**Kick-off: palletizing robot arm for training, 8 kg**

We sell workshop equipment to technical colleges through dealers. The colleges want a palletizing robot arm on its own pedestal, with a suction gripper, so that students can tend a small press and stack sheet blanks. We plan for 300 a year.

What it must do:

- Carry 8 kg at the tool flange.
- Reach 1,250 mm from the waist axis, over tables 600 mm above the platform that the pedestal is bolted to.
- Keep the load level through the whole motion, also when the power is off.
- Turn at 200°/s at the waist, 150°/s in the arm's joints and 300°/s at the tool.
- Turn ±150° at the waist, and ±120° at the tool with the gripper connected.
- Repeat within ±0.1 mm.
- Lift flat blanks of 2 kg, accelerating upward at 5 m/s², with a safety factor of two on suction. A blank must stay held if air or power fails.

Students will crash it. If a joint runs past its range at full speed and load, only small parts may suffer, and the dealer's mechanic must be able to renew them on site. He must also be able to reset every axis to zero with hand tools.

Complete, it may weigh 280 kg, as many colleges have a 300 kg hoist. It works in shops with oil mist and metal dust.

Given interfaces:

- Tool flange: ISO 9409-1-50-4-M6.
- Platform: M16 threads on a 400 mm square.
- Supply: three-phase 380 V, 3 kVA, to a control cabinet that another team designs.
- Shop air: 0.5 MPa.

Works cost, without the cabinet, should stay under €6,000. Processes and suppliers are open.

---

**What 8 kg at arm's length asks**

The lengths add up as 170 mm from waist to shoulder, 560 mm of lower arm, 546 mm of forearm and 130 mm from wrist to tool axis: 1,406 mm. The extra over 1,250 mm is wanted. The stretched arm stands at the end of both the shoulder's and the elbow's range, and the farthest table should not lie there.

A 335 mm pedestal puts the cups of the stretched arm 702 mm above the platform. Lowering the forearm by 11° brings them to 600 mm, still at 1,396 mm.

**Keeping the load level without a motor**

A driven wrist pivot could keep the load level. It needs another motor, reducer, brake and amplifier, draws on the same 3 kVA, and puts its weight 1.1 m from the shoulder. Two parallelograms do the job with two steel rods and bought rod ends, and they work without power. The cost aim settles it: four drives, not five.

The rear rod runs from a post on the turntable to a rocker at the elbow, and the upper rod from the rocker to the wrist. The rear linkage keeps a lever of at least 80 mm over the shoulder's range of -40° to +90°. The upper one would fold flat with the forearm 28° above horizontal, so the controller keeps the forearm between 10° above and 110° below. At 10° above, the lever is 50 mm. With 8 kg at the cups, the rod then pulls 8 × 9.81 × 0.406 / 0.050 = 640 N, and a little more for the wrist.

**The elbow's motor rides at the elbow**

A second shoulder motor would need a third linkage. At the elbow, motor and reducer weigh 8.1 kg and cost the shoulder 8.1 × 9.81 × 0.56 = 45 N m, which it can spare.

**Cables through a turning waist**

Eleven cables and hoses must pass a joint that turns ±170°. An outside loop would wrap round the base and catch on things, so they rise through a fixed tube of 48 mm bore on the axis. Over 0.55 m, 170° twists them by 310° per metre; we buy cable that bears 360°.

The motor therefore stands 100 mm off the axis and drives a hollow reducer through a pinion of 29 teeth and a gear of 71, 79.7:1 in all. The gears come before the reducer, so their play shrinks: 0.12 mm at 71 mm radius, divided by 32.54, is 0.07 mm at full reach. That lets us leave the hardened teeth unground, which saves money.

**Torque needed and torque given**

| Axis | Needed | Given |
|---|---|---|
| Waist | about 45 kg m² to accelerate | 306 N m rated, 900 peak: full speed in about 0.22 s |
| Shoulder | about 320 N m to hold the stretched arm | 412 N m rated, 1,029 peak |
| Elbow | (8 + 5) × 9.81 × 0.546 = 70 N m, about 85 with the forearm | 167 N m rated, 412 peak |
| Tool | 8 kg at 276 mm: 0.61 kg m² | 29 N m rated |

The masses behind these are estimates: lower arm 18 kg, forearm 11, rocker and rods 7, wrist 5. The waist reducer's bearings take 1,764 N m in running, more than the shoulder's peak. The lower arm sees about 12 MPa in its 117 mm waist at that peak. The first three motors have brakes. Gravity does not load the tool axis, so its motor has none.

**When a program runs past the end**

At full reach, load and speed the waist carries about 430 J. A rubber buffer that rises evenly to 21 kN would need 40 mm of stroke, or 18° of travel at each end. A steel pin that bends keeps up its force all the way and needs half of that. The waist's pin has a 20 mm neck: 20³/6 × 800 MPa gives 1,070 N m, or 21 kN at 50 mm. The shoulder's two pins have 16 mm necks and pass 22 kN.

That blow puts 22 kN × 0.122 m = 2.7 kN m on the waist's bearings, and the stretched arm's weight adds about 0.4. A softer stop could let the shoulder's motor drive on until the rear linkage folds, so the bearings must take it. Rings of 158 mm outside, with 6 mm balls, would bear only 1.4 times these 3.1 kN m. We therefore order the waist's reducer with rings of 166 mm and 50 balls of 8 mm at 40°. Each bears 15.5 × 50 × 8² × cos 40° = 38 kN standing. With 164 mm between their load centres that makes 6.2 kN m, twice the blow.

A pin in the rocker guards the forearm's slope and bends at 6.9 kN, which adds at most 6.9 × 95 / 80 = 8.2 kN to the rear rod's load. Should it already be bent, a cross pin in the wrist's fork meets a lug on the forearm at 22° above horizontal, before the linkage folds. The elbow's own limits are two sleeved M12 screws that meet a rib on the lower arm.

**Cast, cut or turned at 300 a year**

Sand casting suits the large hollow links: patterns are cheap at this volume, while dies would not pay back. The turntable joins a tub, gear case, shoulder housing and motor seats, which as a weldment would be many pieces to fit. It is ductile iron, as is the rocker, because both hold stop pins. The base is grey iron. Lower arm, forearm and wrist are A356 aluminium, since the shoulder carries them. All get draft, rounded corners and machining stock, and bores that must agree are cut in one set-up or set out from a probed bore.

The pedestal is a square tube of 8 mm wall between laser-cut plates, with four gussets. Being hollow, it helps the 280 kg limit. Its top is faced after welding. Pins, shafts, caps and rods are turned. The reducers are our own types; motors, bearings, seals and rod ends are bought.

**Holding a blank when the air fails**

Four 25 mm cups seal on 21 mm: 4 × 346 mm² × 0.06 MPa = 83 N. With a factor of two at 5 m/s² that lifts 83 / (2 × 14.8) = 2.8 kg. The valve closes in its middle position and a non-return valve keeps the vacuum. The gripper's hose joins the plate close to the tool axis, so a short loop allows ±150°.

At full speed I expect the cups to hold only about 0.7 kg of dry sheet, and a 2 kg blank could fly off. While the valve sucks or the vacuum switch senses a vacuum, the controller therefore keeps the cups below 0.3 m/s, and below 5 m/s² upward and 0.5 m/s² sideways. With a friction of 0.1 for oiled sheet, 2 kg then takes 2 × (14.8 + 0.5 / 0.1) = 40 N, half of the 83. In a power cut the brakes stop the arm harder than the controller would. An oiled blank, held back by 0.1 × (83 - 20) / 2 = 3.2 m/s², may then slide 0.3² / (2 × 3.2) = 14 mm, so the cups must sit further than that from its edges.

**Lines past the shoulder and elbow**

Seven lines run in a 26 mm sleeve into the hollow lower arm, clamped at both ends. Six cross the elbow unbound in a 490 mm loop that bends to 57 mm at the least, six diameters of the thickest.

**Building it and putting it right**

Waist reducer and centre gear go into the turntable, and the turntable onto the base. Then come the waist motor, shoulder drive, lower arm, forearm, rocker, wrist and rods. Each rod has a right-hand and a left-hand thread, so a spanner levels the flange.

Every axis is zeroed with 6 mm gauge pins. The waist's stop pin comes out through a hatch in the base; the pins at shoulder and rocker are set in retaining compound and pull out warm. Three lifting eyes stand on the turntable.

**Check against the brief**

- Payload 8 kg: met on estimated masses, 320 of 412 N m at the shoulder.
- Reach: met, 1,406 mm, and 1,396 mm at table height.
- Level load, also without power: met by the linkage, whose levers stay at 50 mm or more.
- Speeds: met, 251, 195 and 367°/s; the motors turn at up to 3,930 of 5,000 rpm and, at the tool, 4,890 of 6,000. Not with a blank on the cups: their 0.3 m/s allows the waist only about 10°/s with arm and gripper stretched. Whether the colleges can stack at that pace must still be asked; if not, the gripper needs larger cups.
- Travel: met, ±170° at the waist and ±150° with the gripper.
- Repeatability ±0.1 mm: to be tested. Gear play alone takes about 0.07 mm on exact centres.
- Blanks of 2 kg: met, 2.8 kg straight up, and 2.1 kg with the sideways acceleration that the controller allows for blanks. At full speed it would be only about 0.7 kg.
- Blank held without air or power: to be tested for leakage, and with the power cut at the speed set for blanks. The brakes' jolt on a blank moving down must first be worked out.
- Crashes: to be tested. By calculation the waist's pin takes 1,070 N m × 0.4 rad = 430 J and a shoulder pin 550 × 0.4 = 220 J, against about 430 and 210. That leaves nothing for a motor that drives on: at 900 N m the waist's pin would bend about 0.6 rad. Before release the necks must be proved for that or changed, and the elbow's screws in their aluminium lugs worked out. The waist's bearings take the blow of the shoulder's stop, 3.1 of 6.2 kN m. Missed at the tool, which has no hard stop: only the controller protects the gripper's hose. Before release it needs one that acts with the gripper on, just past 150° either way and before the hose pulls tight. Still to be worked out are a place between wrist and gripper plate that clears the hose's elbow and the gauge pins, a force that spares the tool's reducer, and, by trial, how far the hose goes past 150°. The model doesn't have this stop yet.
- Zeroing with hand tools: met, by 6 mm pins at all four axes.
- Mass: met, 236 of 280 kg estimated.
- Supply of 3 kVA: to be tested. The motors' ratings add up to 3.95 kW, though they do not all work fully at once. The waist alone peaks at 900 N m × 4.38 rad/s = 3.9 kW, so the controller must cap the joints' total power.
- Oil mist and dust: the driven joints, rocker and wrist pivot are sealed, the rod ends and the valve box are not; to be tested. The rod ends need seals, and the box a lid gasket and a filtered vent for the ejector's exhaust, all of which the model lacks.
- Flange, platform and air: met, with four M6 on a 50 mm circle, M16 screws on a 400 mm square, and 0.5 MPa.
- Cost: not costed, so the €6,000 is open until every part is priced. Passive levelling, sand castings and unground gears serve it.

Three more weak spots stay open: no spring balances the shoulder, so the controller needs a regular test of its brake; shoulder and elbow share a combined limit, which the colleges haven't been asked about; and a few casting edges must be filed by hand, which the costing must include.

design.py (build123d, millimetres) builds the pieces and their assembly, and ends with product, the parts list, where each made piece names the folder of its shop programs. Its other words: bodies: what moves as one, the first standing still; joins: how the copies of a body hold; joints: a tree, each at 0 in the pose drawn; loops: pins that close a linkage; couples: gears, screws, belts and cables; cables: drawn only; order: each copy with the way it comes from, and how far; show: about six seconds of the product at work; stands: false if it is held, hung or bolted down; mounted: what a wall, door or bench holds; yearly: how many are made in a year; spec: the ratings, loads, sizes and flows of such a product; drives: what moves each axis; tools: tool points with their payload; unit: two parts of one bought reducer or screw; tolerances: datums, sizes and fits that matter, by piece. Part 1 of 5:

FILE: design.py
"""Four-axis palletizing robot, 8 kg, on its pedestal, with valve box and suction gripper.

Each link has its own frame: x forward, y along the arm's axes, z up (along the lower arm).
The lower arm, rocker and rods lie on the outer side (-y), the J2 and J3 motors on the motor side (+y).
"""

import math
from functools import cache
from typing import NamedTuple

from build123d import *


# ---------------------------------------------------------------- ways to state features

def level(z, x=0, y=0, up=1):
    """A face at height z that looks up (1) or down (-1)."""
    return Plane((x, y, z), x_dir=(1, 0, 0), z_dir=(0, 0, up))


def outer(y, x=0, z=0):
    """A face that looks to the outer side; its sketch axes are x and z."""
    return Plane((x, y, z), x_dir=(1, 0, 0), z_dir=(0, -1, 0))


def inner(y, x=0, z=0):
    """A face that looks to the motor side; its sketch axes are x and -z."""
    return Plane((x, y, z), x_dir=(1, 0, 0), z_dir=(0, 1, 0))


def across(x, y=0, z=0, way=1):
    """A face that looks forward (1) or back (-1); its second sketch axis is z."""
    return Plane((x, y, z), x_dir=(0, way, 0), z_dir=(way, 0, 0))


def polar(radius, angle):
    return radius * math.cos(math.radians(angle)), radius * math.sin(math.radians(angle))


def ring(diameter, count, start=0):
    return [polar(diameter / 2, start + 360 * k / count) for k in range(count)]


def corners(wide, high):
    return [(a * wide / 2, b * high / 2) for a, b in ((1, 1), (-1, 1), (-1, -1), (1, -1))]


PITCH = {3: 0.5, 4: 0.7, 5: 0.8, 6: 1, 8: 1.25, 10: 1.5, 12: 1.75, 14: 1.5, 16: 2, 20: 1.5, 30: 1.5}
CLEAR = {3: 3.4, 4: 4.5, 5: 5.5, 6: 6.6, 8: 9, 10: 11, 12: 13.5, 16: 18}
TAP_DRILL = {3: 2.5, 4: 3.3, 5: 4.2, 6: 5, 8: 6.8, 10: 8.5, 12: 10.2, 14: 12.5, 16: 14}
DRILL_POINT = 140


class Holes(NamedTuple):
    """Like holes whose mouths lie in a face: drilled, reamed or tapped (d is then the thread)."""
    face: Plane
    points: list
    d: float
    depth: float
    kind: str = "drill"
    blind: bool = False
    spot: tuple = None      # diameter and height of a counterbore or spot face above the mouths
    point: float = DRILL_POINT

    @property
    def drilled(self):
        """Depth of the drill's full diameter."""
        spare = {"tap": 3 * PITCH.get(self.d, 0), "ream": 0.52, "drill": 0}[self.kind]
        return self.depth + spare * self.blind

    def places(self, lift=0):
        return [self.face.location * Pos(x, y, lift) for x, y in self.points]

    def passing(self, face, depth, spot=None):
        """The clearance holes for these threads, in the piece that is screwed on."""
        return Holes(face, self.points, CLEAR[self.d], depth, spot=spot)

    def threads(self):
        return [{"male": False, "d": self.d, "pitch": PITCH[self.d], "from": list(a.position), "to": list(b.position)}
                for a, b in zip(self.places(), self.places(-self.depth))]


def tapped(face, points, d, depth, blind=True):
    return Holes(face, points, d, depth, "tap", blind)


def reamed(face, points, d, depth, blind=True):
    return Holes(face, points, d, depth, "ream", blind)


class Seat(NamedTuple):
    """A stepped bore under a face. Steps: diameter, depth, and the lead-in at its mouth (0 where nothing fits)."""
    face: Plane
    steps: list


class Motor(NamedTuple):
    """AC servo motor; z = 0 on its flange, the shaft points to -z."""
    frame: float
    flange: float
    body: float
    cap_d: float
    length: float
    pilot_d: float
    pilot: float
    bolt_circle: float
    screw: int
    shaft_d: float
    shaft: float
    key: float
    stator_d: float
    rotor_d: float
    stack: float
    ribs: int
    seal: tuple = None      # the oil seal in its pilot: bore, diameter and width

    @property
    def bolts(self):
        return ring(self.bolt_circle, 4, 45)


class Reducer(NamedTuple):
    """Cycloidal reducer; z = 0 on its output face, the input lies toward +z."""
    output_d: float
    length: float
    body_d: float
    flange_d: float
    flange: tuple           # its two faces
    pilot_end: float
    case_bolts: list
    case_screw: int
    output_bolts: list
    output_screw: int
    dowel: tuple            # x, y and diameter of the pin that clocks the output
    hub_d: float            # of the input gear
    ratio: float
    seal_d: float           # of the lip seal between case and output
    race: float = 8         # by how much its main bearings are wider than the output

    @property
    def seal(self):
        return self.output_d, self.seal_d, OUTPUT_SEAL_W


class StopPin(NamedTuple):
    """A tough pin that takes a crash by bending in its neck, and is then renewed; z = 0 on the face that it stands in."""
    d: float
    seat: float
    neck_d: float
    neck: float             # where the cone from the seat ends
    length: float
    end_d: float            # under its polyurethane sleeve
    sleeve_d: float
    sleeve: float

    @property
    def outside(self):
        seat, neck, end, shoulder = (self.d - GLUE_GAP) / 2, self.neck_d / 2, self.end_d / 2, self.length - self.sleeve
        return [(seat - 1, -self.seat), (seat, 1 - self.seat), (seat, self.neck - STOP_CONE), (neck, self.neck),
                *[(neck, shoulder), (end, shoulder)] * (end < neck), (end, self.length - 1), (end - 1, self.length)]


# ---------------------------------------------------------------- axes and pose

PEDESTAL_H = 335
SHOULDER_X, SHOULDER_Z = 170, 505
ARM_L, FOREARM_L = 560, 546
TOOL_X, TOOL_Z = 130, -92                       # the tool flange, from the wrist pivot
REAR_LINK, FRONT_LINK = (-200, 80), (142, 76)   # short sides of the two parallelograms
REAR_ROD_Y, UPPER_ROD_Y = -222, -102
J1, J2, J3, J4 = -33.5, 18, 18.3, 4             # J2 from upright, J3 from square; both count forward and down
J1_RANGE, J2_RANGE, J3_RANGE, J4_RANGE = (-170, 170), (-40, 90), (-90, 68), (-360, 360)
SLOPE_RANGE, SLOPE_STOPS = (-10, 110), (-11, 111)   # of J2 + J3; the upper parallelogram would fold flat at -28, and its rod meet the lower arm at 121
DRAFT, CAST_STOCK = 1.5, 3
PLAY = 0.02                                     # of pilots and slip fits, off the shaft
PILOT_PLAY = 0.08                               # of the cycloidal reducers' output pilots
TIGHT, RING_GRIP = 0.04, 0.02                   # of press fits, and of a bearing's outer ring in its seat
GLUE_GAP = 0.05                                 # for retaining compound
EDGE_BREAK = 0.3                                # milled on the open edges of plates and castings, and too small to draw
GAUGE_D = 6                                     # each axis is zeroed with ground pins in reamed holes

# ---------------------------------------------------------------- bought drives

# J1's pinion turns in the gear case's grease, so the large motor is ordered with an oil seal on its shaft
LARGE_MOTOR = Motor(130, 14, 136, 92, 166, 110, 4, 145, 8, 22, 50, 6, 116, 70, 56, 7, (25, 40, 7))
MIDDLE_MOTOR = Motor(80, 10, 128, 76, 158, 70, 3, 90, 6, 19, 35, 6, 70, 42, 52, 3)
SMALL_MOTOR = Motor(60, 8, 70, 56, 92, 50, 3, 70, 5, 14, 30, 5, 52, 30, 30, 0)
# The reducers are the robot maker's own types, supplied as units by its gear works; the faces below are their order sizes
J1_REDUCER = Reducer(150, 72, 182, 222, (40, 65), 80, ring(204, 8, 22.5), 10, ring(120, 12, 15), 10, (60, 0, 8), 70, 32.54, 170, 16)   # thicker bearings, for the blow of J2's stops
J2_REDUCER = Reducer(135, 65, 160, 190, (16, 37), 60, ring(175, 16, 11.25), 8,
                     [polar(r, a + b) for a in (60, 180, 300) for r, b in ((52, -13), (52, 13), (32, 0))], 10, (48, 0, 8), 35, 121, 150)
J3_REDUCER = Reducer(104, 65, 124, 145, (15, 35), 58, ring(135, 16, 11.25), 6,
                     [polar(39, a + b) for a in (30, 150, 270) for b in (-25, 0, 25)], 8, (0, -39, 8), 30, 121, 118)
CASE_MOUTH_Z, OUTPUT_SEAL_W = 8, 7              # a lip seal lies flush in each case's mouth, and runs on the output
OUTPUT_DOWEL_L = 20
INPUT_BEARING, INPUT_BEARING_Z = (65, 85, 10), 17    # 6813: it carries the J1 input sleeve and the centre gear
J1_DRAIN_R, J1_DRAIN_ANGLE = 62, 120            # old grease leaves J1 down through the output, then out through the base's deck to its wall
J1_DRAIN_AT, J1_DRAIN_D, DRAIN_RING_D = polar(J1_DRAIN_R, J1_DRAIN_ANGLE), 7, 12.5
WAVE_OUTPUT_D, WAVE_BODY_D, WAVE_FLANGE_D, WAVE_RATIO = 52, 60, 80, 80
WAVE_FLANGE, WAVE_L = (6, 16), 40
WAVE_CASE_BOLTS, WAVE_OUTPUT_BOLTS, WAVE_DOWEL = ring(71, 12), ring(43, 8, 22.5), (0, 21.5)
WAVE_GROOVE_Z, WAVE_RING_D, J4_SEAL = 35, 18.5, (25, 52, 7)   # J4 is greased for life, and sealed at case, output and input
DRAW_SCREW_L, DRAW_GRIP = 45, 33                # the screw that holds an input gear on its motor
CORD, GROOVE_DEEP, GROOVE_WIDE = 2.5, 2, 3.4    # O-rings
OUTPUT_RING_D, MOTOR_RING_D = 38.5, 122.5       # mean diameters of the O-rings in the outputs and under the large motors
BUFFER_D, BUFFER_H, STOP_THREAD_L = 24, 12, 21  # J3's stops are M12 cap screws on washers, with a polyurethane sleeve on the head
# At full reach, load and speed J1 brings 430 J and J2 210 J. The pins' necks yield at 1,070 and 550 N m, and take that in 0.4 rad.
# They are struck 50 and 25 from the neck's root, so that neither passes more than 22 kN to the castings
J1_STOP, J2_STOP, STOP_CONE = StopPin(25, 42, 20, 0, 62, 14, 20, 16), StopPin(22, 46, 16, -10, 25, 16, 32, 20), 5
# The slope's pin stands in the rocker and meets J3's buffers. It holds J3's peak torque, and yields at 6.9 kN in a crash
SLOPE_STOP = StopPin(22, 30, 15, 5, 76, *J1_STOP[-3:])
BOND_THREAD_L = 10                              # of the M4 earth points
WASHERS = {4: (4.3, 9, 0.8), 8: (8.4, 16, 1.6), 10: (10.5, 20, 2), 12: (13, 24, 2.5), 16: (17, 30, 3)}   # ISO 7089

# ---------------------------------------------------------------- pedestal

FLOOR_W, FLOOR_T, ANCHOR_PITCH = 480, 20, 400
ANCHOR_DEPTH = 17                               # the anchor screws reach so far into the steel platform, which is left out
TOP_W, TOP_T = 344, 24
TOP_STOCK, TOP_ISLAND_D = 1, 316                # faced after welding, save in the middle, where the base is open
COLUMN_W, COLUMN_WALL, COLUMN_R = 250, 8, 20
COLUMN_H = PEDESTAL_H - FLOOR_T - TOP_T
GUSSET_T, GUSSET_W, GUSSET_H, GUSSET_TOE, GUSSET_TIP = 10, 97, 210, 30, 23
FOOT_PITCH, FOOT_DOWELS = 290, [(155, 110), (-155, -110)]
ANCHOR_HOLES = Holes(level(FLOOR_T), corners(ANCHOR_PITCH, ANCHOR_PITCH), CLEAR[16], FLOOR_T)
TOP_THREADS = tapped(level(TOP_T), corners(FOOT_PITCH, FOOT_PITCH), 16, TOP_T, blind=False)
TOP_DOWELS = reamed(level(TOP_T), FOOT_DOWELS, 10, 12)
FLOOR_TOOLING_HOLES = Holes(level(FLOOR_T), ring(190, 4, 45), CLEAR[6], FLOOR_T)   # inside the column; they hold the plates while they are milled
TOP_TOOLING_HOLES = Holes(level(TOP_T + TOP_STOCK), FLOOR_TOOLING_HOLES.points, CLEAR[6], TOP_T + TOP_STOCK)
TOP_BOND_THREAD = tapped(level(TOP_T + TOP_STOCK), [(-120, -30)], 4, BOND_THREAD_L)
DRAIN_D = 120                                   # vents the column through both plates
AIR_UNIT_X, AIR_UNIT_Z, AIR_UNIT_OUT, AIR_UNIT_PITCH, AIR_UNIT_HALF = -34, 268, 62, 94, 83
AIR_UNIT_THREADS = tapped(outer(-COLUMN_W / 2, AIR_UNIT_X, AIR_UNIT_Z - FLOOR_T), [(-16, 28), (16, 28)], 6, COLUMN_WALL, blind=False)

# ---------------------------------------------------------------- base

FOOT_W, FOOT_T, FOOT_R, BASE_PARTING = 344, 15, 14, 10
BASE_R, BASE_H, BASE_WALL = 170, 230, 9
BASE_DECK, BASE_BOSS_R, BASE_BOSS_Z = (147, 160), 86, 172
J1_OUTPUT_Z, BASE_UNDER_Z = 167, 149
BOX_X, BOX_W, BOX_Z, BOX_WALL, BOX_RIM, BOX_R = -278, 200, (BASE_PARTING, 185), 8, 18, 10
BOX_MIDDLE = sum(BOX_Z) / 2
PASSAGE_W, PASSAGE_Z = 130, (30, 135)           # from the connector box into the base
J1_STOP_R, J1_STOP_ANGLE = 130, 30              # where the pin hangs at J1 = 0
J1_RIB_W, J1_RIB_TOP, J1_RIB_ROOT = 21, 182, 8  # the pin meets this rib, which runs from the boss to the wall, at J1 = 171 either way
# A hatch on the motor side faces the pin at J1 = 60. The pin drops into the pit behind it, and comes out there
HATCH_W, HATCH_Z, HATCH_RIM, HATCH_LAP, HATCH_Y, PIT_Y = 70, (123, 211), 15, 5, 165.5, 108
HATCH_H, HATCH_SEAT_Z, HATCH_FACE = HATCH_Z[1] - HATCH_Z[0], HATCH_Z[0] - HATCH_LAP - 1, inner(HATCH_Y, 0, sum(HATCH_Z) / 2)
DRAIN_Z, DRAIN_RIB = 157.5, ((24, 167, 70), (30, 172, 146))   # the rib round the drain, and the boss for its plug: width, top and inner end
TUBE_D, TUBE_BORE, TUBE_FLANGE_D, TUBE_FLANGE_T, TUBE_TOP = 55, 48, 88, 6, 328
BUSH_BORE, BUSH_D, BUSH_L, BUSH_LIP = 42, 58, 12, 7   # rounded plastic mouths at both ends of the tube
BASE_SEAT = Seat(level(BASE_BOSS_Z), [(J1_REDUCER.output_d, BASE_BOSS_Z - J1_OUTPUT_Z, 1), (TUBE_D + 1, BASE_BOSS_Z - BASE_UNDER_Z, 0)])
BASE_UNDER_SEAT = Seat(level(BASE_DECK[0], up=-1), [(144, BASE_UNDER_Z - BASE_DECK[0], 0)])
FOOT_HOLES = TOP_THREADS.passing(level(FOOT_T - 2), FOOT_T - 2, spot=(32, 2))
FOOT_DOWEL_HOLES = reamed(level(0, up=-1), [(x, -y) for x, y in FOOT_DOWELS], 10, FOOT_T, blind=False)
J1_OUTPUT_HOLES = Holes(level(BASE_UNDER_Z, up=-1), J1_REDUCER.output_bolts, CLEAR[10], J1_OUTPUT_Z - BASE_UNDER_Z)
TUBE_THREADS = tapped(level(BASE_UNDER_Z, up=-1), ring(74, 4, 45), 5, 12)
J1_DOWEL_HOLE = reamed(level(J1_OUTPUT_Z), [J1_REDUCER.dowel[:2]], J1_REDUCER.dowel[2], OUTPUT_DOWEL_L / 2)
J1_DRAIN_HOLE = Holes(level(J1_OUTPUT_Z), [J1_DRAIN_AT], J1_DRAIN_D, J1_OUTPUT_Z - DRAIN_Z, blind=True)
J1_DRAIN_PORT = tapped(Plane((*polar(BASE_R - 2.5, J1_DRAIN_ANGLE), DRAIN_Z), z_dir=(*polar(1, J1_DRAIN_ANGLE), 0)), [(0, 0)], 14, 12)
J1_DRAIN_PASSAGE = Holes(J1_DRAIN_PORT.face, [(0, 0)], 10, BASE_R + 1 - J1_DRAIN_R, blind=True, point=118)
HATCH_THREADS = tapped(HATCH_FACE, corners(HATCH_W + HATCH_RIM, HATCH_H + 2 * HATCH_LAP - HATCH_RIM), 5, 8.5)
BASE_BOND_THREAD = tapped(J1_OUTPUT_HOLES.face, [polar(52, 150)], 4, BOND_THREAD_L)
CLAMP_POST, CLAMP_D = (0, -96, 77), 30          # the cables are clamped here, between their service loop and the length that twists
CLAMP_THREAD = tapped(level(CLAMP_POST[2], *CLAMP_POST[:2], -1), [(0, 0)], 5, 10)
BASE_DRAINS = Holes(level(BASE_DECK[1]), ring(240, 4, 45), 6.6, BASE_DECK[1] - BASE_DECK[0])   # they also hold the casting on the mill
LID_THREADS = tapped(across(BOX_X, 0, BOX_MIDDLE, -1), [(y, z) for y in (-91, 91) for z in (-68, 0, 68)] + corners(60, 157), 5, 10)
MARK_Z, MARK_ANGLES, MARK_D = 220, (-21, -35, -83), 10   # at J1 = 0, a gauge pin under the turntable's rim touches the first of these pins
MARK_HOLES = [reamed(Plane((*polar(BASE_R - 3, a), MARK_Z), z_dir=(*polar(1, a), 0)), [(0, 0)], MARK_D, 11, blind=False) for a in MARK_ANGLES]

LID_T, GASKET_T, GASKET_GAP = 4, 1.5, 1.25
LID_W, LID_H = BOX_W - 6, BOX_Z[1] - BOX_Z[0] - 4
LID_HOLES, HATCH_HOLES = (threads.passing(level(LID_T), LID_T) for threads in (LID_THREADS, HATCH_THREADS))
SOCKET_X, SOCKET_CUT, SOCKET_BOLTS = 58, (35, 82), corners(32, 103)   # heavy connector, size 16B
SOCKET_THREADS = tapped(level(LID_T), [(s * SOCKET_X + x, y) for s in (-1, 1) for x, y in SOCKET_BOLTS], 4, LID_T, blind=False)
BOARD_W, BOARD_H, BOARD_R, BOARD_T, BOARD_LIFT = 56, 92, 2, 1.6, 12
BOARD_PLUGS, CELL_X = [(-21, y) for y in (27, 9, -9, -27)], (-2, 16.5)
CELL_HOLDER_HOLES = Holes(level(BOARD_T), [(x + 6 * s, 23.2 * s) for x in CELL_X for s in (-1, 1)], 2.6, BOARD_T)
BOARD_HOLES = Holes(level(BOARD_T), corners(46, 82), 3.2, BOARD_T)
STANDOFF_HOLES = Holes(level(LID_T), BOARD_HOLES.points, 4.2, LID_T)
LOCK_WASHER_T, EARTH_LUG_T, EARTH_LUG_L = 0.4, 0.8, 16
AIR_INLET, EARTH_THREAD = (0, -57), tapped(level(LID_T), [(0, 60)], 4, LID_T, blind=False)

# ---------------------------------------------------------------- turntable

RIM_R, RIM_Z, RIM_T, RIM_STEP = 190, 232, 15, (4, 6)   # the step round its upper edge: width and height
TUB_R, TUB_WALL, TUB_FLOOR, TUB_FLAT = 150, 9, 250, -125
TUB_WAIST, TUB_TOP, TUB_LEAN = 303, 392, 48     # above its waist the tub leans forward, under the shoulder
LEDGE_X, LEDGE_Z, REAR_RIM_Z, NOTCH_Y, NOTCH_Z, NOTCH_R = 96, 370, 316, (14, 108), 364, 26
LEDGE_DISH = (146, -85, 14, 4)                  # x, y, radius and depth
SIDE_PAD = (20, 105, 154, 327)                  # x from and to, y, lower edge
GEAR_MODULE, PINION_TEETH, GEAR_TEETH, BACKLASH = 2, 29, 71, 0.06
GEAR_CENTRES, GEAR_LINE = GEAR_MODULE * (PINION_TEETH + GEAR_TEETH) / 2, Rot(0, 0, -45)   # the J1 motor stands behind, toward the motor side
J1_MOTOR_Z, GEAR_Z, GEAR_T = 322, 273, 16
J1_MOTOR_FACE = Plane(GEAR_LINE * Pos(-GEAR_CENTRES, 0, J1_MOTOR_Z))
GEAR_BORE, GEAR_HUB_D, GEAR_BEARING, TUBE_SEAL = 64, 75, (75, 95, 10), (TUBE_D, 70, 8)
GEAR_BEARING_Z, GEAR_SPRING_H, TUBE_SEAL_DEPTH = 295, 2, 84   # the bearing's outer ring slides in its seat, under a wave spring
GEAR_BOLTS = ring(98, 6)
PINION_Z, PINION_T, PINION_HUB_D, PINION_L = 271, 20, 36, 45
GEAR_CASE = [(114, TUB_FLOOR - 2), (114, 260), (86, 262), (84, 304), (58, 306), (54, J1_MOTOR_Z - 1)]   # radius and height
MOTOR_BOSS = [(46, TUB_FLOOR - 4), (47, 272), (84, 302)]
SHELF_X, SHELF_Y, SHELF_Z = (-75, 62), -192, (264, 302, 326)
HOUSING_R, HOUSING_Y, HOUSING_NOSE_R = 108, (-65, 24), 90
NECK, NECK_Y = [(40, 296), (132, 296), (190, 384), (244, 430), (SHOULDER_X, SHOULDER_Z), (84, 446), (90, 392)], (-62, 10)
# The neck's foot fills the tub from the gear case to the wall and down to the floor, and two ribs brace it on the gear case
NECK_FOOT = [(48, TUB_FLOOR - 6), (230, TUB_FLOOR - 6), (230, TUB_TOP + 6), (110, TUB_TOP + 6), (48, 300)]
NECK_POCKET, NECK_RIB_T = [(30, 308), (88, 308), (112, 372), (30, 372)], 14     # between the ribs
J2_OUTPUT_Y, J2_SEAL = -72, (35, 52, 7)
J2_STOP_R, J2_STOP_ANGLES, J2_LUG_L = 122, (72, 238), 56
J2_LUG = (22, 40, 34)                           # radius, then distance and radius of its root in the housing
J1_GAUGE_R, J2_GAUGE_R, J3_GAUGE_R = 173, 101, 82
LIFT_POINTS = [(-92, -90, REAR_RIM_Z), (35, -100, SHELF_Z[2]), (80, 128, TUB_TOP - 3)]   # round the robot's centre of gravity when J2 is at -40 and J3 at 68
LEAD_POST = (37, 57, 360)                       # a clip there ends the twist of the J1 and J2 cables
J2_SEAT_Y = J2_OUTPUT_Y + J2_REDUCER.flange[1]

GEAR_BEARING_DEPTH = GEAR_BEARING_Z + GEAR_BEARING[2] + GEAR_SPRING_H - RIM_Z
TURNTABLE_SEAT = Seat(level(RIM_Z, up=-1), [(J1_REDUCER.body_d, 16, 1), (152, 62, 0), (GEAR_BEARING[1], GEAR_BEARING_DEPTH, 1),
                                            (TUBE_SEAL[1], TUBE_SEAL_DEPTH, 1), (TUBE_D + 5, J1_MOTOR_Z - RIM_Z, 0)])
J1_MOTOR_SEAT = Seat(J1_MOTOR_FACE, [(LARGE_MOTOR.pilot_d, 5, 1), (68, 62, 0)])
J2_SEAT = Seat(outer(HOUSING_Y[0], SHOULDER_X, SHOULDER_Z), [(J2_REDUCER.flange_d + 2, J2_SEAT_Y - HOUSING_Y[0], 0), (J2_REDUCER.body_d, 65, 1)])
J2_MOTOR_SEAT = Seat(inner(HOUSING_Y[1], SHOULDER_X, SHOULDER_Z), [(LARGE_MOTOR.pilot_d, 5, 1), (J2_SEAL[1], 16, 1), (44, 24, 0)])
J1_CASE_THREADS = tapped(level(RIM_Z, up=-1), J1_REDUCER.case_bolts, 10, 17)
J1_STOP_HOLE = reamed(TURNTABLE_SEAT.face, [polar(J1_STOP_R, -J1_STOP_ANGLE)], J1_STOP.d, J1_STOP.seat)
J1_STOP_ROOF, J1_STOP_BOSS_R = 12, 25           # a screw from the tub holds the pin up; a drift through its hole knocks the pin out
J1_STOP_SCREW_HOLE = Holes(level(RIM_Z + J1_STOP.seat + J1_STOP_ROOF), [polar(J1_STOP_R, J1_STOP_ANGLE)], CLEAR[8], J1_STOP_ROOF, spot=(16, CAST_STOCK))
J1_GAUGE_HOLE = reamed(TURNTABLE_SEAT.face, [polar(J1_GAUGE_R, -MARK_ANGLES[0] - math.degrees(math.asin((MARK_D + GAUGE_D) / 2 / J1_GAUGE_R)))], GAUGE_D, 9)
LIFT_THREADS = [Holes(level(z), [(x, y)], 12, 24, "tap", True, (32, CAST_STOCK)) for x, y, z in LIFT_POINTS]
LEAD_CLIP_THREAD = Holes(level(LEAD_POST[2]), [LEAD_POST[:2]], 5, 10, "tap", True, (24, CAST_STOCK))
J1_MOTOR_THREADS = tapped(J1_MOTOR_SEAT.face, LARGE_MOTOR.bolts, 8, 13)
J1_GREASE_PORTS = Holes(level(303), [(0, -68), (-59, -34)], 8, 9, "tap", spot=(16, 3))
TUB_DRAINS = Holes(level(TUB_FLOOR), [polar(130, a) for a in (50, 200, 310)], 6.6, TUB_FLOOR - RIM_Z)   # they also hold the casting on the mill
POST_THREADS = tapped(level(SHELF_Z[2]), [(-62, -155), (-62, -137), (0, -135), (49, -135)], 8, 13)
POST_DOWELS = reamed(level(SHELF_Z[2]), [(-45, -179), (35, -179)], 6, 8)
J2_CASE_THREADS = tapped(outer(J2_SEAT_Y, SHOULDER_X, SHOULDER_Z), J2_REDUCER.case_bolts, 8, 16)
J2_STOP_HOLES = reamed(J2_SEAT.face, [polar(J2_STOP_R, a) for a in J2_STOP_ANGLES], J2_STOP.d, J2_STOP.seat)
J2_GAUGE_HOLE = reamed(J2_SEAT.face, [(-J2_GAUGE_R, 0)], GAUGE_D, 10)
J2_MOTOR_THREADS = tapped(J2_MOTOR_SEAT.face, LARGE_MOTOR.bolts, 8, 13)
J2_GREASE_PORTS = [Holes(level(SHOULDER_Z + HOUSING_R - 2), [(SHOULDER_X, -7)], 8, 27, "tap", spot=(16, 3)),
                   tapped(J2_MOTOR_SEAT.face, [(0, 74)], 8, HOUSING_Y[1], blind=False)]

# ---------------------------------------------------------------- rod post, rods and pins

EYE_R, EYE_BORE, EYE_Y = 21, 20, (-191, -167)
POST_Y, POST_T, POST_FOOT_T, POST_STEP_Y, POST_FOOT_Y = -179, 20, 14, -165, -124
POST_EYE = (SHOULDER_X + REAR_LINK[0], SHOULDER_Z + REAR_LINK[1])
POST_KNEE = (-71, -16, 450)                     # rear edge, front edge, height
PIN_FLANGE_D, PIN_FLANGE_T, PIN_SPIGOT, PIN_BOLTS = 38, 8, 14, ring(30, 4, 45)
BALL_BORE, BALL_W, BALL_D = 12, 16, 22          # rod end M12, ISO 12240-4 series K
ROD_END_D, ROD_END_W, ROD_END_L, ROD_END_THREAD = 32, 12, 50, 22
ROD_D, ROD_THREAD_L, ROD_ENGAGED, ROD_RELIEF = 16, 28, 17, (9.4, 5)
ROD_FLATS, FLATS_L, FLATS_R, FLATS_AT = 14, 12, 6, 440   # a spanner turns the rod to level the wrist
POST_SEAT = Seat(outer(EYE_Y[0], *POST_EYE), [(EYE_BORE, EYE_Y[1] - EYE_Y[0], 0.5)])
POST_PIN_THREADS = tapped(POST_SEAT.face, PIN_BOLTS, 4, 10)
POST_HOLES = POST_THREADS.passing(level(SHELF_Z[2] + POST_FOOT_T), POST_FOOT_T)
POST_CLIP_THREAD = tapped(POST_HOLES.face, [(20, -131)], 5, POST_FOOT_T, blind=False)
POST_DOWEL_HOLES = reamed(level(SHELF_Z[2], up=-1), [(x, -y) for x, y in POST_DOWELS.points], 6, 9)

# ---------------------------------------------------------------- lower arm

ARM_HUB_R, ARM_HEAD_R, ARM_WAIST_R, ARM_WALL, ARM_EDGE_R = 94, 76, 1450, 9, 13
ARM_PARTING, ARM_BACK_Y, ARM_HUB_Y, ARM_HEAD_Y = -104, -92, -68, -70
ARM_HUB_STEP = (ARM_HUB_R + 9, 13)                                    # radius and draft of the hub's step in the back, which passes inside J2's stop sleeves
ARM_FACE = [(-124, -110), (-166, 140), (-166, 470), (-118, 650)]      # y and z of the outer face
ARM_FACE_R = 300
HUB_WINDOW, HEAD_WINDOW = (70, 118, 24), (55, 66, 20)                 # radius, then distance and radius of the narrow end
PANEL_Z, PANEL_W, PANEL_DEEP = (168, 452), (80, 68), 2.5
ARM_TAB = [(-134, 12), (-84, 30)]                                     # x and half width: this tab meets J2's stops
ARM_TAB_Y, ARM_RIB_X, ARM_RIB_H = (-109, -80), (-20, 35), 18          # the rib meets J3's buffers
ARM_FLOOR_Y = -98
# The harness is clamped at both ends of its run in the arm: by a clip in the hub's window, and by a gland in the back
HARNESS_HOLE_D, HARNESS_HOLE, ARM_CLIP = 44, (-8, 360), (-136, 22, 84)   # x and z of the hole; y, x and z of the clip's screw
HARNESS_GLAND, HARNESS_FLANGE, HARNESS_BOLTS = (36, 30, 18), (54, 76, 6), [(0, -31), (0, 31)]   # diameter, bend radius and grip; width, length and thickness
HARNESS_DIP = 30                                # the gland points so far below square, into the loop that takes J3
J3_OUTPUT_Y, J3_SEAL = -74, (30, 47, 7)
STUB_SPIGOT_D, STUB_FLANGE_D, STUB_FLANGE_T, STUB_D = 24, 58, 10, 32
ARM_HUB_SEAT = Seat(inner(ARM_HUB_Y), [(J2_REDUCER.output_d, ARM_HUB_Y - J2_OUTPUT_Y, 1)])
ARM_HEAD_SEAT = Seat(inner(ARM_HEAD_Y, 0, ARM_L), [(J3_REDUCER.output_d, ARM_HEAD_Y - J3_OUTPUT_Y, 1)])
ARM_HUB_FLOOR = Seat(outer(ARM_FLOOR_Y - 3), [(2 * HUB_WINDOW[0] - 12, 3, 0)])
ARM_HEAD_FLOOR = Seat(outer(ARM_FLOOR_Y - 3, 0, ARM_L), [(2 * HEAD_WINDOW[0] - 12, 3, 0), (STUB_SPIGOT_D, 15, 0.5)])
J2_OUTPUT_HOLES = Holes(outer(ARM_FLOOR_Y), J2_REDUCER.output_bolts, CLEAR[10], J2_OUTPUT_Y - ARM_FLOOR_Y)
J3_OUTPUT_HOLES = Holes(outer(ARM_FLOOR_Y, 0, ARM_L), J3_REDUCER.output_bolts, CLEAR[8], J3_OUTPUT_Y - ARM_FLOOR_Y)
STUB_THREADS = tapped(J3_OUTPUT_HOLES.face, ring(44, 6), 6, 13)
ARM_DOWEL_HOLES = [reamed(face, [r.dowel[:2]], r.dowel[2], OUTPUT_DOWEL_L / 2) for face, r in ((inner(J2_OUTPUT_Y), J2_REDUCER), (inner(J3_OUTPUT_Y, 0, ARM_L), J3_REDUCER))]
ARM_TAB_GAUGE_HOLE = reamed(inner(ARM_TAB_Y[1]), J2_GAUGE_HOLE.points, GAUGE_D, ARM_TAB_Y[1] - ARM_TAB_Y[0], blind=False)
ARM_TOOLING_HOLES = [Holes(inner(ARM_BACK_Y, 0, 122), [(-12, 0), (12, 0)], 5.5, ARM_WALL),   # the third is J3's gauge hole too
                     reamed(inner(ARM_BACK_Y + ARM_RIB_H, 0, ARM_L - J3_GAUGE_R), [(0, 0)], GAUGE_D, ARM_RIB_H + ARM_WALL, blind=False)]
ARM_BOND_THREAD = tapped(J2_OUTPUT_HOLES.face, [polar(48, 120)], 4, BOND_THREAD_L)
ARM_CLIP_THREAD = Holes(outer(*ARM_CLIP), [(0, 0)], 5, 10, "tap", True, (18, CAST_STOCK))
HARNESS_THREADS = tapped(Plane(inner(ARM_BACK_Y, *HARNESS_HOLE).location * Rot(0, 0, -HARNESS_DIP)), HARNESS_BOLTS, 5, ARM_WALL, blind=False)
J2_DRAIN_PORT = tapped(J2_OUTPUT_HOLES.face, [(0, 0)], 8, J2_OUTPUT_HOLES.depth, blind=False)

# ---------------------------------------------------------------- rocker

ROCKER_BEARING, CUP_W, ROCKER_SEAL = (25, 47, 15), 11.5, (STUB_D, 42, 7)   # two tapered roller bearings ISO 355 32005 X, back to back
CAGE_ROOM_D, CAGE_ROOM = 44, 2                  # kept free round each bearing's cage, and beyond its cone
ROCKER_Y, ROCKER_WEB_Y = -174, (-188, -168)
ROCKER_HUB_R, ROCKER_HUB_Y, FRONT_EYE_Y = 33, (-193, -117), (-180, -152)
ROCKER_TOP, ROCKER_REAR, ROCKER_FRONT = (-20, 86), (-100, 34), (79, 24)   # where its three hollow edges pass
CREASE_Z, CREASE_R, CREASE_W, CRANK_Y = 52, 300, 20, -178   # above a curved crease, the outer face falls back to the front eye
HUB_BLEND = [(-1, 30, 42, 10), (4, 26, 34, 3)]  # the hub runs out toward the crease: height, radius, then distance and radius of the tip
ROCKER_RIB_W, ROCKER_RIB_Y = 14, -156           # along the top edge
ROCKER_ARM, ROCKER_ARM_Y = [(14, -4), (142, 66), (142, 88), (48, 82), (10, 22)], -154   # the front arm is solid behind, round the stop pin
ROCKER_BEARING_Y, SPACER_L = -128, 22
ROCKER_CAP_D, ROCKER_CAP_T, ROCKER_CAP_GAP = 63, 6, 0.2     # the cap stands off the hub, so that its screws clamp cups and spacer on the shoulder
ROCKER_BEARING_DEPTH = ROCKER_BEARING_Y - ROCKER_HUB_Y[0]
CUP_DEPTH = ROCKER_BEARING_DEPTH - ROCKER_BEARING[2] + CUP_W
ROCKER_SEAT = Seat(outer(ROCKER_HUB_Y[0]), [(ROCKER_BEARING[1] - RING_GRIP, CUP_DEPTH, 1), (CAGE_ROOM_D, ROCKER_BEARING_DEPTH + CAGE_ROOM, 0),
                                            (ROCKER_SEAL[1], ROCKER_BEARING_DEPTH + CAGE_ROOM + ROCKER_SEAL[2], 0.5), (STUB_D + 4, ROCKER_HUB_Y[1] - ROCKER_HUB_Y[0], 0)])
J3_BUFFER_R, J3_BUFFER_ANGLE = 95, 10
SLOPE_STOP_REACH = 2 * math.degrees(math.asin((BUFFER_D + SLOPE_STOP.sleeve_d) / 4 / J3_BUFFER_R))   # between the pin and a buffer that it touches
SLOPE_STOP_ANGLE, SLOPE_STOP_Y, SLOPE_BOSS_R = J3_BUFFER_ANGLE + SLOPE_STOP_REACH - SLOPE_STOPS[0], -146, 23
SLOPE_STOP_HOLE = reamed(inner(SLOPE_STOP_Y, *polar(J3_BUFFER_R, SLOPE_STOP_ANGLE)), [(0, 0)], SLOPE_STOP.d, SLOPE_STOP.seat)
REAR_EYE_SEAT = Seat(outer(EYE_Y[0], *REAR_LINK), POST_SEAT.steps)
FRONT_EYE_SEAT = Seat(outer(FRONT_EYE_Y[0], *FRONT_LINK), [(EYE_BORE, FRONT_EYE_Y[1] - FRONT_EYE_Y[0], 0.5)])
ROCKER_CAP_THREADS = tapped(ROCKER_SEAT.face, ring(55, 4, 45), 4, 9)
ROCKER_PIN_THREADS = [tapped(seat.face, PIN_BOLTS, 4, 10) for seat in (REAR_EYE_SEAT, FRONT_EYE_SEAT)]

# ---------------------------------------------------------------- forearm

ELBOW_R, ELBOW_Y = 81, (-67, 16)
FOREARM_WALL, FOREARM_EDGE_R = 7, 13
# x, then y and z from and to
FOREARM_ROWS = [(30, -60, 56, -66, 70), (115, -54, 54, -41, 62), (200, -49, 50, -30, 56), (285, -45, 45, -27, 51),
                (370, -41, 41, -26, 45), (455, -36, 36, -27, 38), (540, -31, 31, -28, 31)]
FOREARM_ROOM_X, FOREARM_WINDOWS = (82, 490), (235, 420)
WINDOW_L, WINDOW_H, WINDOW_Z = 60, 30, 6
SCOOP_R = (62, 128)                             # the beam draws back from the J3 motor
FOREARM_END_R, FOREARM_END_Y = 33, 34
BOX_PAD_Z = 84
BOX_PAD = [(56, 50), (56, BOX_PAD_Z), (-76, BOX_PAD_Z), (-96, 60), (-94, 26), (-60, 10)]
J3_BUFFER_ANGLES, J3_LUG_R = (J3_BUFFER_ANGLE, SLOPE_STOP_ANGLE + SLOPE_STOPS[1] + SLOPE_STOP_REACH), 15
BRACKET_PAD, CLIP_PAD = (146, 57, 8), (415, 48)                       # x, y, z; x, z
ELBOW_PAD = (-84, -14)                                                # x and z; a clip there takes the harness
HARNESS_D, CLIP_D = 26, 22
WRIST_SHAFT_D = 32
WRIST_KEY, WRIST_KEY_DEEP = (10, 8, 28), (5, 3.3)                     # DIN 6885 A, and its depth in shaft and eye: it holds the shaft against its nut
WRIST_KEYWAY_W = WRIST_KEY[0] + 0.05                                  # D10, so that the shaft slides in with its key
# Should the slope's pin have bent, a pin across the wrist's fork meets a lug on the forearm's end before the upper parallelogram can fold flat.
WRIST_STOP_SLOPE = -22
WRIST_STOP_R, WRIST_STOP_ANGLE, WRIST_STOP_D, WRIST_STOP_L, WRIST_SLEEVE_D = 52, -31, 12, 120, 18
END_LUG_ANGLE = WRIST_STOP_ANGLE + WRIST_STOP_SLOPE - math.degrees(math.asin(WRIST_SLEEVE_D / 2 / WRIST_STOP_R))
END_LUG, END_LUG_Y = [(20, 0), (59, 0), (59, -10), (28, -75)], 26     # radius, and angle from its face
J3_SEAT_Y = J3_OUTPUT_Y + J3_REDUCER.flange[1]
J3_SEAT = Seat(outer(ELBOW_Y[0]), [(J3_REDUCER.flange_d + 2, J3_SEAT_Y - ELBOW_Y[0], 0), (J3_REDUCER.body_d, 62, 1)])
J3_MOTOR_SEAT = Seat(inner(ELBOW_Y[1]), [(MIDDLE_MOTOR.pilot_d, 4, 1), (J3_SEAL[1], 15, 1), (40, 21, 0)])
FOREARM_END_SEAT = Seat(outer(-FOREARM_END_Y, FOREARM_L), [(WRIST_SHAFT_D, 2 * FOREARM_END_Y, 1)])
J3_CASE_THREADS = tapped(outer(J3_SEAT_Y), J3_REDUCER.case_bolts, 6, 17)
J3_BUFFER_THREADS = tapped(J3_SEAT.face, [polar(J3_BUFFER_R, a) for a in J3_BUFFER_ANGLES], 12, STOP_THREAD_L)
J3_GAUGE_HOLE = reamed(J3_SEAT.face, [(0, -J3_GAUGE_R)], GAUGE_D, 10)
J3_MOTOR_THREADS = tapped(J3_MOTOR_SEAT.face, MIDDLE_MOTOR.bolts, 6, 12)
J3_GREASE_PORTS = tapped(J3_MOTOR_SEAT.face, [(0, -52), (0, 52)], 8, 21, blind=False)
BOX_THREADS = tapped(level(BOX_PAD_Z), [(x, y) for x in (-64, 44) for y in (-28, 4)], 6, 12)
BRACKET_THREADS = tapped(inner(BRACKET_PAD[1], BRACKET_PAD[0], BRACKET_PAD[2]), [(0, -12), (0, 12)], 5, 9)
CLIP_THREAD = tapped(level(CLIP_PAD[1]), [(CLIP_PAD[0], 0)], 5, 10)
ELBOW_CLIP_THREAD = tapped(Plane((ELBOW_PAD[0], 0, ELBOW_PAD[1]), x_dir=(0, 0, 1), z_dir=(-1, 0, 0)), [(0, 0)], 5, 10)
FOREARM_TOOLING_HOLES = [Holes(outer(-50, 0, WINDOW_Z), [(x, 0) for x in FOREARM_WINDOWS], 5.5, 22),   # two lie opposite the windows
                         Holes(outer(ELBOW_Y[0]), [(-51, 73)], 8, ELBOW_Y[1] - ELBOW_Y[0])]

# ---------------------------------------------------------------- wrist and tool

WRIST_HUB_R, WRIST_HUB_Y, WRIST_Y, CHEEK_Y = 39, 57, 52, 38
WRIST_BOTTOM, WRIST_DECK, WRIST_FRONT, WRIST_TOP, WRIST_WALL = -60, -20, 181, 95, 11
WRIST_HEEL, WRIST_NECK, WRIST_BROW = (74, WRIST_BOTTOM), (84, 40), (124, 72)
WRIST_WINDOW = [(58, -4), (142, -26), (142, 62)]
WRIST_RIM_Z, TOWER_Y, WRIST_CORNER_R = -14, (-17, 0), (15, 42)
TOWER_R, TOWER_CROWN = (26, 16), [(172, 40), (164, 62)]   # its top is rounded in profile and section, and filled behind as far as the motor allows
WRIST_EYE_Y = (-62, -36)
CAP_D, CAP_T, CAP_SPIGOT_D, CAP_SPIGOT = 74, 19, 55, 9   # the cheek's bore lets in the locknut's socket, of 53
PIVOT_BEARING = (20, 42, 12)                    # 6004, sealed and greased for life
WRIST_BEARING_Y, WRIST_SEAL = 58, (25, 42, 7)
WRIST_COLLAR, WRIST_NUT, WRIST_THREAD_END = (38, 6), (30, 45, 7), 44   # a KM6 locknut draws the shaft's collar against the forearm
WRIST_SEATS = [Seat(face, [(CAP_SPIGOT_D, WRIST_HUB_Y - CHEEK_Y, 1)]) for face in (outer(-WRIST_HUB_Y), inner(WRIST_HUB_Y))]
WRIST_CAP_THREADS = [tapped(seat.face, ring(65, 4), 5, 13) for seat in WRIST_SEATS]
WRIST_EYE_SEAT = Seat(outer(WRIST_EYE_Y[0], *FRONT_LINK), [(EYE_BORE, PIN_SPIGOT + 2, 0.5)])
WRIST_PIN_THREADS = tapped(WRIST_EYE_SEAT.face, PIN_BOLTS, 4, 10)
J4_OUTPUT_Z = WRIST_BOTTOM - WAVE_FLANGE[1]
J4_SEAT = Seat(level(WRIST_BOTTOM, TOOL_X, up=-1), [(WAVE_BODY_D, 26, 1), (J4_SEAL[1], 34, 0.5), (SMALL_MOTOR.pilot_d, WRIST_DECK - WRIST_BOTTOM, 0.5)])
J4_CASE_THREADS = tapped(J4_SEAT.face, WAVE_CASE_BOLTS, 4, 12)
J4_MOTOR_THREADS = tapped(level(WRIST_DECK, TOOL_X), SMALL_MOTOR.bolts, 5, 11)
J4_GAUGE_HOLE = reamed(J4_SEAT.face, [(-45, GAUGE_D)], GAUGE_D, 8)    # at J4 = 0 its pin touches one in the flange's rim
WRIST_STOP_HOLE = reamed(outer(-WRIST_Y), [polar(WRIST_STOP_R, WRIST_STOP_ANGLE)], WRIST_STOP_D, 2 * WRIST_Y, blind=False)
WRIST_CLIP_THREAD = tapped(inner(WRIST_Y, 72, -34), [(0, 0)], 5, 10)

# Tool flange: ISO 9409-1-50-4-M6; z = 0 on its face, the reducer toward +z.
FLANGE_D, FLANGE_RECESS_D, FLANGE_RECESS, FLANGE_LIP = 63, 31.5, 6, 3
FLANGE_T = J4_OUTPUT_Z - TOOL_Z
FLANGE_THREADS = tapped(level(0, up=-1), ring(50, 4, 45), 6, 10)
FLANGE_DOWEL = reamed(level(0, up=-1), [(25, 0)], 6, 7)
FLANGE_HOLES = Holes(level(6, up=-1), WAVE_OUTPUT_BOLTS, CLEAR[4], FLANGE_T - 6, spot=(8, 6))
FLANGE_CLOCK_HOLE = reamed(level(FLANGE_T), [WAVE_DOWEL], 4, 5)
FLANGE_GAUGE_HOLE = reamed(across(-FLANGE_D / 2, 0, FLANGE_T / 2, -1), [(0, 0)], GAUGE_D, 7)

GRIPPER_T, GRIPPER_ARM_W, GRIPPER_TAIL, GRIPPER_HEAD_W, GRIPPER_X, GRIPPER_EYE_D = 10, 72, 42, 114, 276, 56
RING_D, RING_BORE = 24, 16
CUP_D, CUP_H, CUP_DROP, CUP_PITCH, CUP_PORT = 25, 16, 36, 80, (18, -12)   # the port: how far it reaches aside, and its height
GRIPPER_HOLES = FLANGE_THREADS.passing(level(GRIPPER_T), GRIPPER_T)
GRIPPER_FITS = [reamed(level(GRIPPER_T), points, d, GRIPPER_T, blind=False) for points, d in ((FLANGE_DOWEL.points, 6), ([(0, 0)], RING_D))]
CUP_HOLES = Holes(level(GRIPPER_T, GRIPPER_X), corners(CUP_PITCH, CUP_PITCH), CLEAR[5], GRIPPER_T)
MANIFOLD_THREADS = tapped(level(GRIPPER_T, 170), [(-14, 0), (14, 0)], 4, GRIPPER_T, blind=False)
ELBOW_THREAD = tapped(level(GRIPPER_T), [(48, 24)], 10, GRIPPER_T, blind=False)   # the hose passes the plate close to J4's axis
HOSE_ELBOW = (13, 24)                           # height and reach of its port

# ---------------------------------------------------------------- valve box

SHEET_T, SHEET_R, SHEET_GAP = 1.6, 1.5, 0.25    # 16 gauge: stiff enough for the tumbler
VALVE_BOX, VALVE_BOX_AT = (226, 138, 80), (-35, 11)     # outside sizes; its middle on the forearm
BOX_LID_H, BOX_LID_LAP, BOX_PLATE_T = 48, 16, 6
LID_SHIFT = 0.5                                 # the lid has twice this play, and its screws draw two walls onto the box
BOX_LID = (VALVE_BOX[0] + 2 * (SHEET_T + LID_SHIFT), VALVE_BOX[1] + 2 * (SHEET_T + LID_SHIFT), BOX_LID_H)
BOX_LID_TOP = VALVE_BOX[2] - BOX_LID_LAP + BOX_LID_H
BOX_BOLTS = [(x - VALVE_BOX_AT[0], y - VALVE_BOX_AT[1]) for x, y in BOX_THREADS.points]
BOX_PLATE = (200, 120)
VALVE_AT, EJECTOR_AT, TERMINALS_AT, UNIT_PITCH = (-50, 32), (30, 32), (25, -20), 50
UNIT_THREADS = tapped(level(BOX_PLATE_T), [(x + s * UNIT_PITCH / 2, y) for x, y in (VALVE_AT, EJECTOR_AT, TERMINALS_AT) for s in (-1, 1)], 4, BOX_PLATE_T, blind=False)
GLAND_Z, GLAND_THREAD, SIDE_GLAND_X = 32, 20, -8
GLAND_FACES = [across(VALVE_BOX[0] / 2, 0, GLAND_Z), inner(VALVE_BOX[1] / 2, SIDE_GLAND_X, GLAND_Z), across(-VALVE_BOX[0] / 2, 32, GLAND_Z, -1)]
LID_SCREW_Z = VALVE_BOX[2] - BOX_LID_LAP / 2
LID_SCREW_FACES = [*(inner(VALVE_BOX[1] / 2, x, LID_SCREW_Z) for x in (-70, 85)), *(across(-VALVE_BOX[0] / 2, y, LID_SCREW_Z, -1) for y in (-45, 45))]
LID_STUD_D, LID_STUD_L, LID_STUDS = 3, 8, corners(120, BOX_LID[1])    # flush in the lid's long walls; they rest on the box's rim
CHECK_VALVE = ((0, 20), (-23, -9), (12, 32))    # a block on the ejector's side
BLOW_OFF_D, BLOW_OFF_L = 9, 22                  # the check valve in that block's blow-off port
BLOW_OFF_PORT = across(EJECTOR_AT[0], EJECTOR_AT[1] - 16, 19.5, -1)
SWITCH_X, SWITCH_W, SWITCH_BOLTS, GROMMET_X, GROMMET_D = 88, 32, [(0, -10), (0, 10)], 10, 10
BRACKET_T, BRACKET_W, BRACKET_FOOT, BRACKET_H, BRACKET_EYE, ROUND_SOCKET_D = 5, 46, 38, 60, 36, 24
BRACKET_R, ROUND_SOCKET_HOLE = 6, ROUND_SOCKET_D + 0.5
PLUG_ELBOW, PLUG_TURN = 92, -50
BRACKET_BOLT_X = 26                             # from the upright's outer face


# ---------------------------------------------------------------- shared features

def turned(profile, face=Plane.XY):
    """A solid of revolution about the face's normal, from (radius, height) corners."""
    with BuildPart() as solid:
        with BuildSketch(Plane.XZ):
            with BuildLine():
                Polyline(*[p for p, q in zip(profile, profile[1:] + profile[:1]) if math.dist(p, q) > 1e-6], close=True)
            make_face()
        revolve(axis=Axis.Z)
    return face.location * solid.part


def rod(face, d, start, end, bore=0):
    """A round or a tube along the face's normal."""
    return turned([(bore / 2, start), (d / 2, start), (d / 2, end), (bore / 2, end)], face)


def boss(face, radius, length, draft=DRAFT):
    """A round boss that rises from the face and narrows by the draft."""
    return turned([(0, 0), (radius, 0), (radius - length * math.tan(math.radians(draft)), length), (0, length)], face)


def block(xs, ys, zs):
    return Solid.make_box(xs[1] - xs[0], ys[1] - ys[0], zs[1] - zs[0], Plane((xs[0], ys[0], zs[0])))


def outline(face, points, radius=0):
    """A polygon on a face, with its corners rounded."""
    with BuildSketch(face) as sketch:
        with BuildLine():
            Polyline(*points, close=True)
        make_face()
        if radius:
            fillet(sketch.vertices(), radius)
    return sketch.sketch


def rounded(face, wide, high, radius):
    return outline(face, corners(wide, high), radius)


def teardrop(face, radius, distance, tip):
    """Two circles, the second further along the sketch's y, and their tangents."""
    lean = math.degrees(math.asin((radius - tip) / abs(distance)))
    way = math.copysign(1, distance)
    (ax, ay), (bx, by) = polar(radius, way * lean), polar(tip, way * lean)
    with BuildSketch(face) as sketch:
        with BuildLine():
            ThreePointArc((-ax, ay), (0, -way * radius), (ax, ay))
            Line((ax, ay), (bx, distance + by))
            ThreePointArc((bx, distance + by), (0, distance + way * tip), (-bx, distance + by))
            Line((-bx, distance + by), (-ax, ay))
        make_face()
    return sketch.sketch


def drafted(sketch, to_outer, to_inner, draft=DRAFT):
    """A sketch on a parting plane across y, drawn out to both sides with draft."""
    face = sketch.faces()[0]
    face = face if face.normal_at().Y < 0 else -face
    with BuildPart() as solid:
        extrude(face, to_outer, taper=draft)
        extrude(-face, to_inner, taper=draft)
    return solid.part


def hole_cutters(holes):
    r = holes.d / 2
    core = TAP_DRILL[holes.d] / 2 if holes.kind == "tap" else r - 0.1 * (holes.kind == "ream")
    mouth = [(0, holes.spot[1] + 2), (holes.spot[0] / 2, holes.spot[1] + 2), (holes.spot[0] / 2, 0), (r, 0)] if holes.spot else [(0, 0.5), (r, 0.5)]
    if not holes.blind:
        end = [(r, -holes.depth - 1), (0, -holes.depth - 1)]
    else:
        end = [(r, -holes.depth)] + [(core, -holes.depth), (core, -holes.drilled)] * (core < r)
        end.append((0, -holes.drilled - core / math.tan(math.radians(holes.point / 2))))
    cutter = turned(mouth + end)
    return [place * cutter for place in holes.places()]


def seat_cutter(seat):
    profile, top = [(0, 0)], 0
    for d, depth, lead in seat.steps:
        profile += [(d / 2 + lead, -top), (d / 2, -top - lead)] if lead else [(d / 2, -top)]
        profile.append((d / 2, -depth))
        top = depth
    return turned(profile + [(0, -top)], seat.face)


def machine(*features):
    """Cuts seats and holes from the piece in hand."""
    seats = [seat_cutter(feature) for feature in features if isinstance(feature, Seat)]
    holes = [cutter for feature in features if isinstance(feature, Holes) for cutter in hole_cutters(feature)]
    add(seats + holes, mode=Mode.SUBTRACT)


# ---------------------------------------------------------------- castings
# Each has a body, as its pattern leaves it in the sand, and the hollow ones a room, which their core keeps free.
# "stock" is what the foundry adds on the faces that are machined.

def base_radius(z):
    return BASE_R - (z - FOOT_T) * math.tan(math.radians(1))


def base_body(stock=0):
    with BuildPart() as body:
        for way, amount in ((1, FOOT_T - BASE_PARTING), (-1, BASE_PARTING + stock)):
            extrude(rounded(level(BASE_PARTING, up=way), FOOT_W, FOOT_W, FOOT_R), amount, taper=DRAFT)
        add(boss(level(FOOT_T), BASE_R, BASE_H - FOOT_T + stock, 1))
        extrude(rounded(level(FOOT_T, 0, BASE_R - 18.5), HATCH_W + 2 * HATCH_RIM + 16, 40, 12), BASE_H - FOOT_T + stock, taper=1)   # the seat runs out in its round corners
        if not stock:                               # the hatch's seat
            add(block((-BASE_R, BASE_R), (HATCH_Y, FOOT_W), (HATCH_SEAT_Z, BASE_H)), mode=Mode.SUBTRACT)
        with BuildPart() as box:
            for x in (BOX_X - stock - 4, -100):
                lean = (BOX_Z[1] - FOOT_T) * math.tan(math.radians(1))
                with BuildSketch(across(x)) as section:
                    Polygon((-BOX_W / 2 - lean / 2, BOX_Z[0]), (BOX_W / 2 + lean / 2, BOX_Z[0]),
                            (BOX_W / 2 - lean / 2, BOX_Z[1]), (-BOX_W / 2 + lean / 2, BOX_Z[1]), align=None)
                    fillet(section.vertices().group_by(Axis.Y)[-1], BOX_R)
            loft()
            split(bisect_by=across(BOX_X - stock))
        on_wall = lambda p: abs(math.hypot(p.X, p.Y) - base_radius(p.Z)) < 0.05
        fillet([e for e in body.edges() if FOOT_T + 1 < (e @ 0.5).Z < BOX_Z[1] + 1 and (e @ 0.5).X < 0 and all(on_wall(e @ t) for t in (0, 0.5, 1))], 4)
    return body.part


def stop_rib():
    """Its inner end falls away under the reducer's case."""
    half, floor = J1_RIB_W / 2, BASE_DECK[1]
    root = half + J1_RIB_ROOT + 1
    side = [(root, floor - 1), (root, floor), (half + 0.4, floor), (half - 0.2, J1_RIB_TOP)]
    with BuildPart() as rib:
        with BuildSketch(across(10 - BASE_BOSS_R, way=-1)) as section:
            Polygon(*side, *((-y, z) for y, z in side[::-1]), align=None)
            fillet([v for v in section.vertices() if v.Y == floor and abs(v.X) < root], J1_RIB_ROOT)
            fillet(section.vertices().group_by(Axis.Y)[-1], 2)
        extrude(amount=BASE_R - BASE_BOSS_R + 10)
        add(boss(level(BASE_BOSS_Z - 2), J1_REDUCER.body_d / 2 + 2, J1_RIB_TOP - floor, -45), mode=Mode.SUBTRACT)
    return Rot(0, 0, J1_STOP_ANGLE) * rib.part


def stop_pit(wall=0):
    """The hatch, and the pit behind it."""
    with BuildPart() as pit:
        extrude(rounded(HATCH_FACE.offset(PIT_Y - wall - HATCH_Y), HATCH_W + 2 * wall, HATCH_H + 2 * wall, 10 + wall), BASE_R + 10 - PIT_Y + wall)
    return pit.part
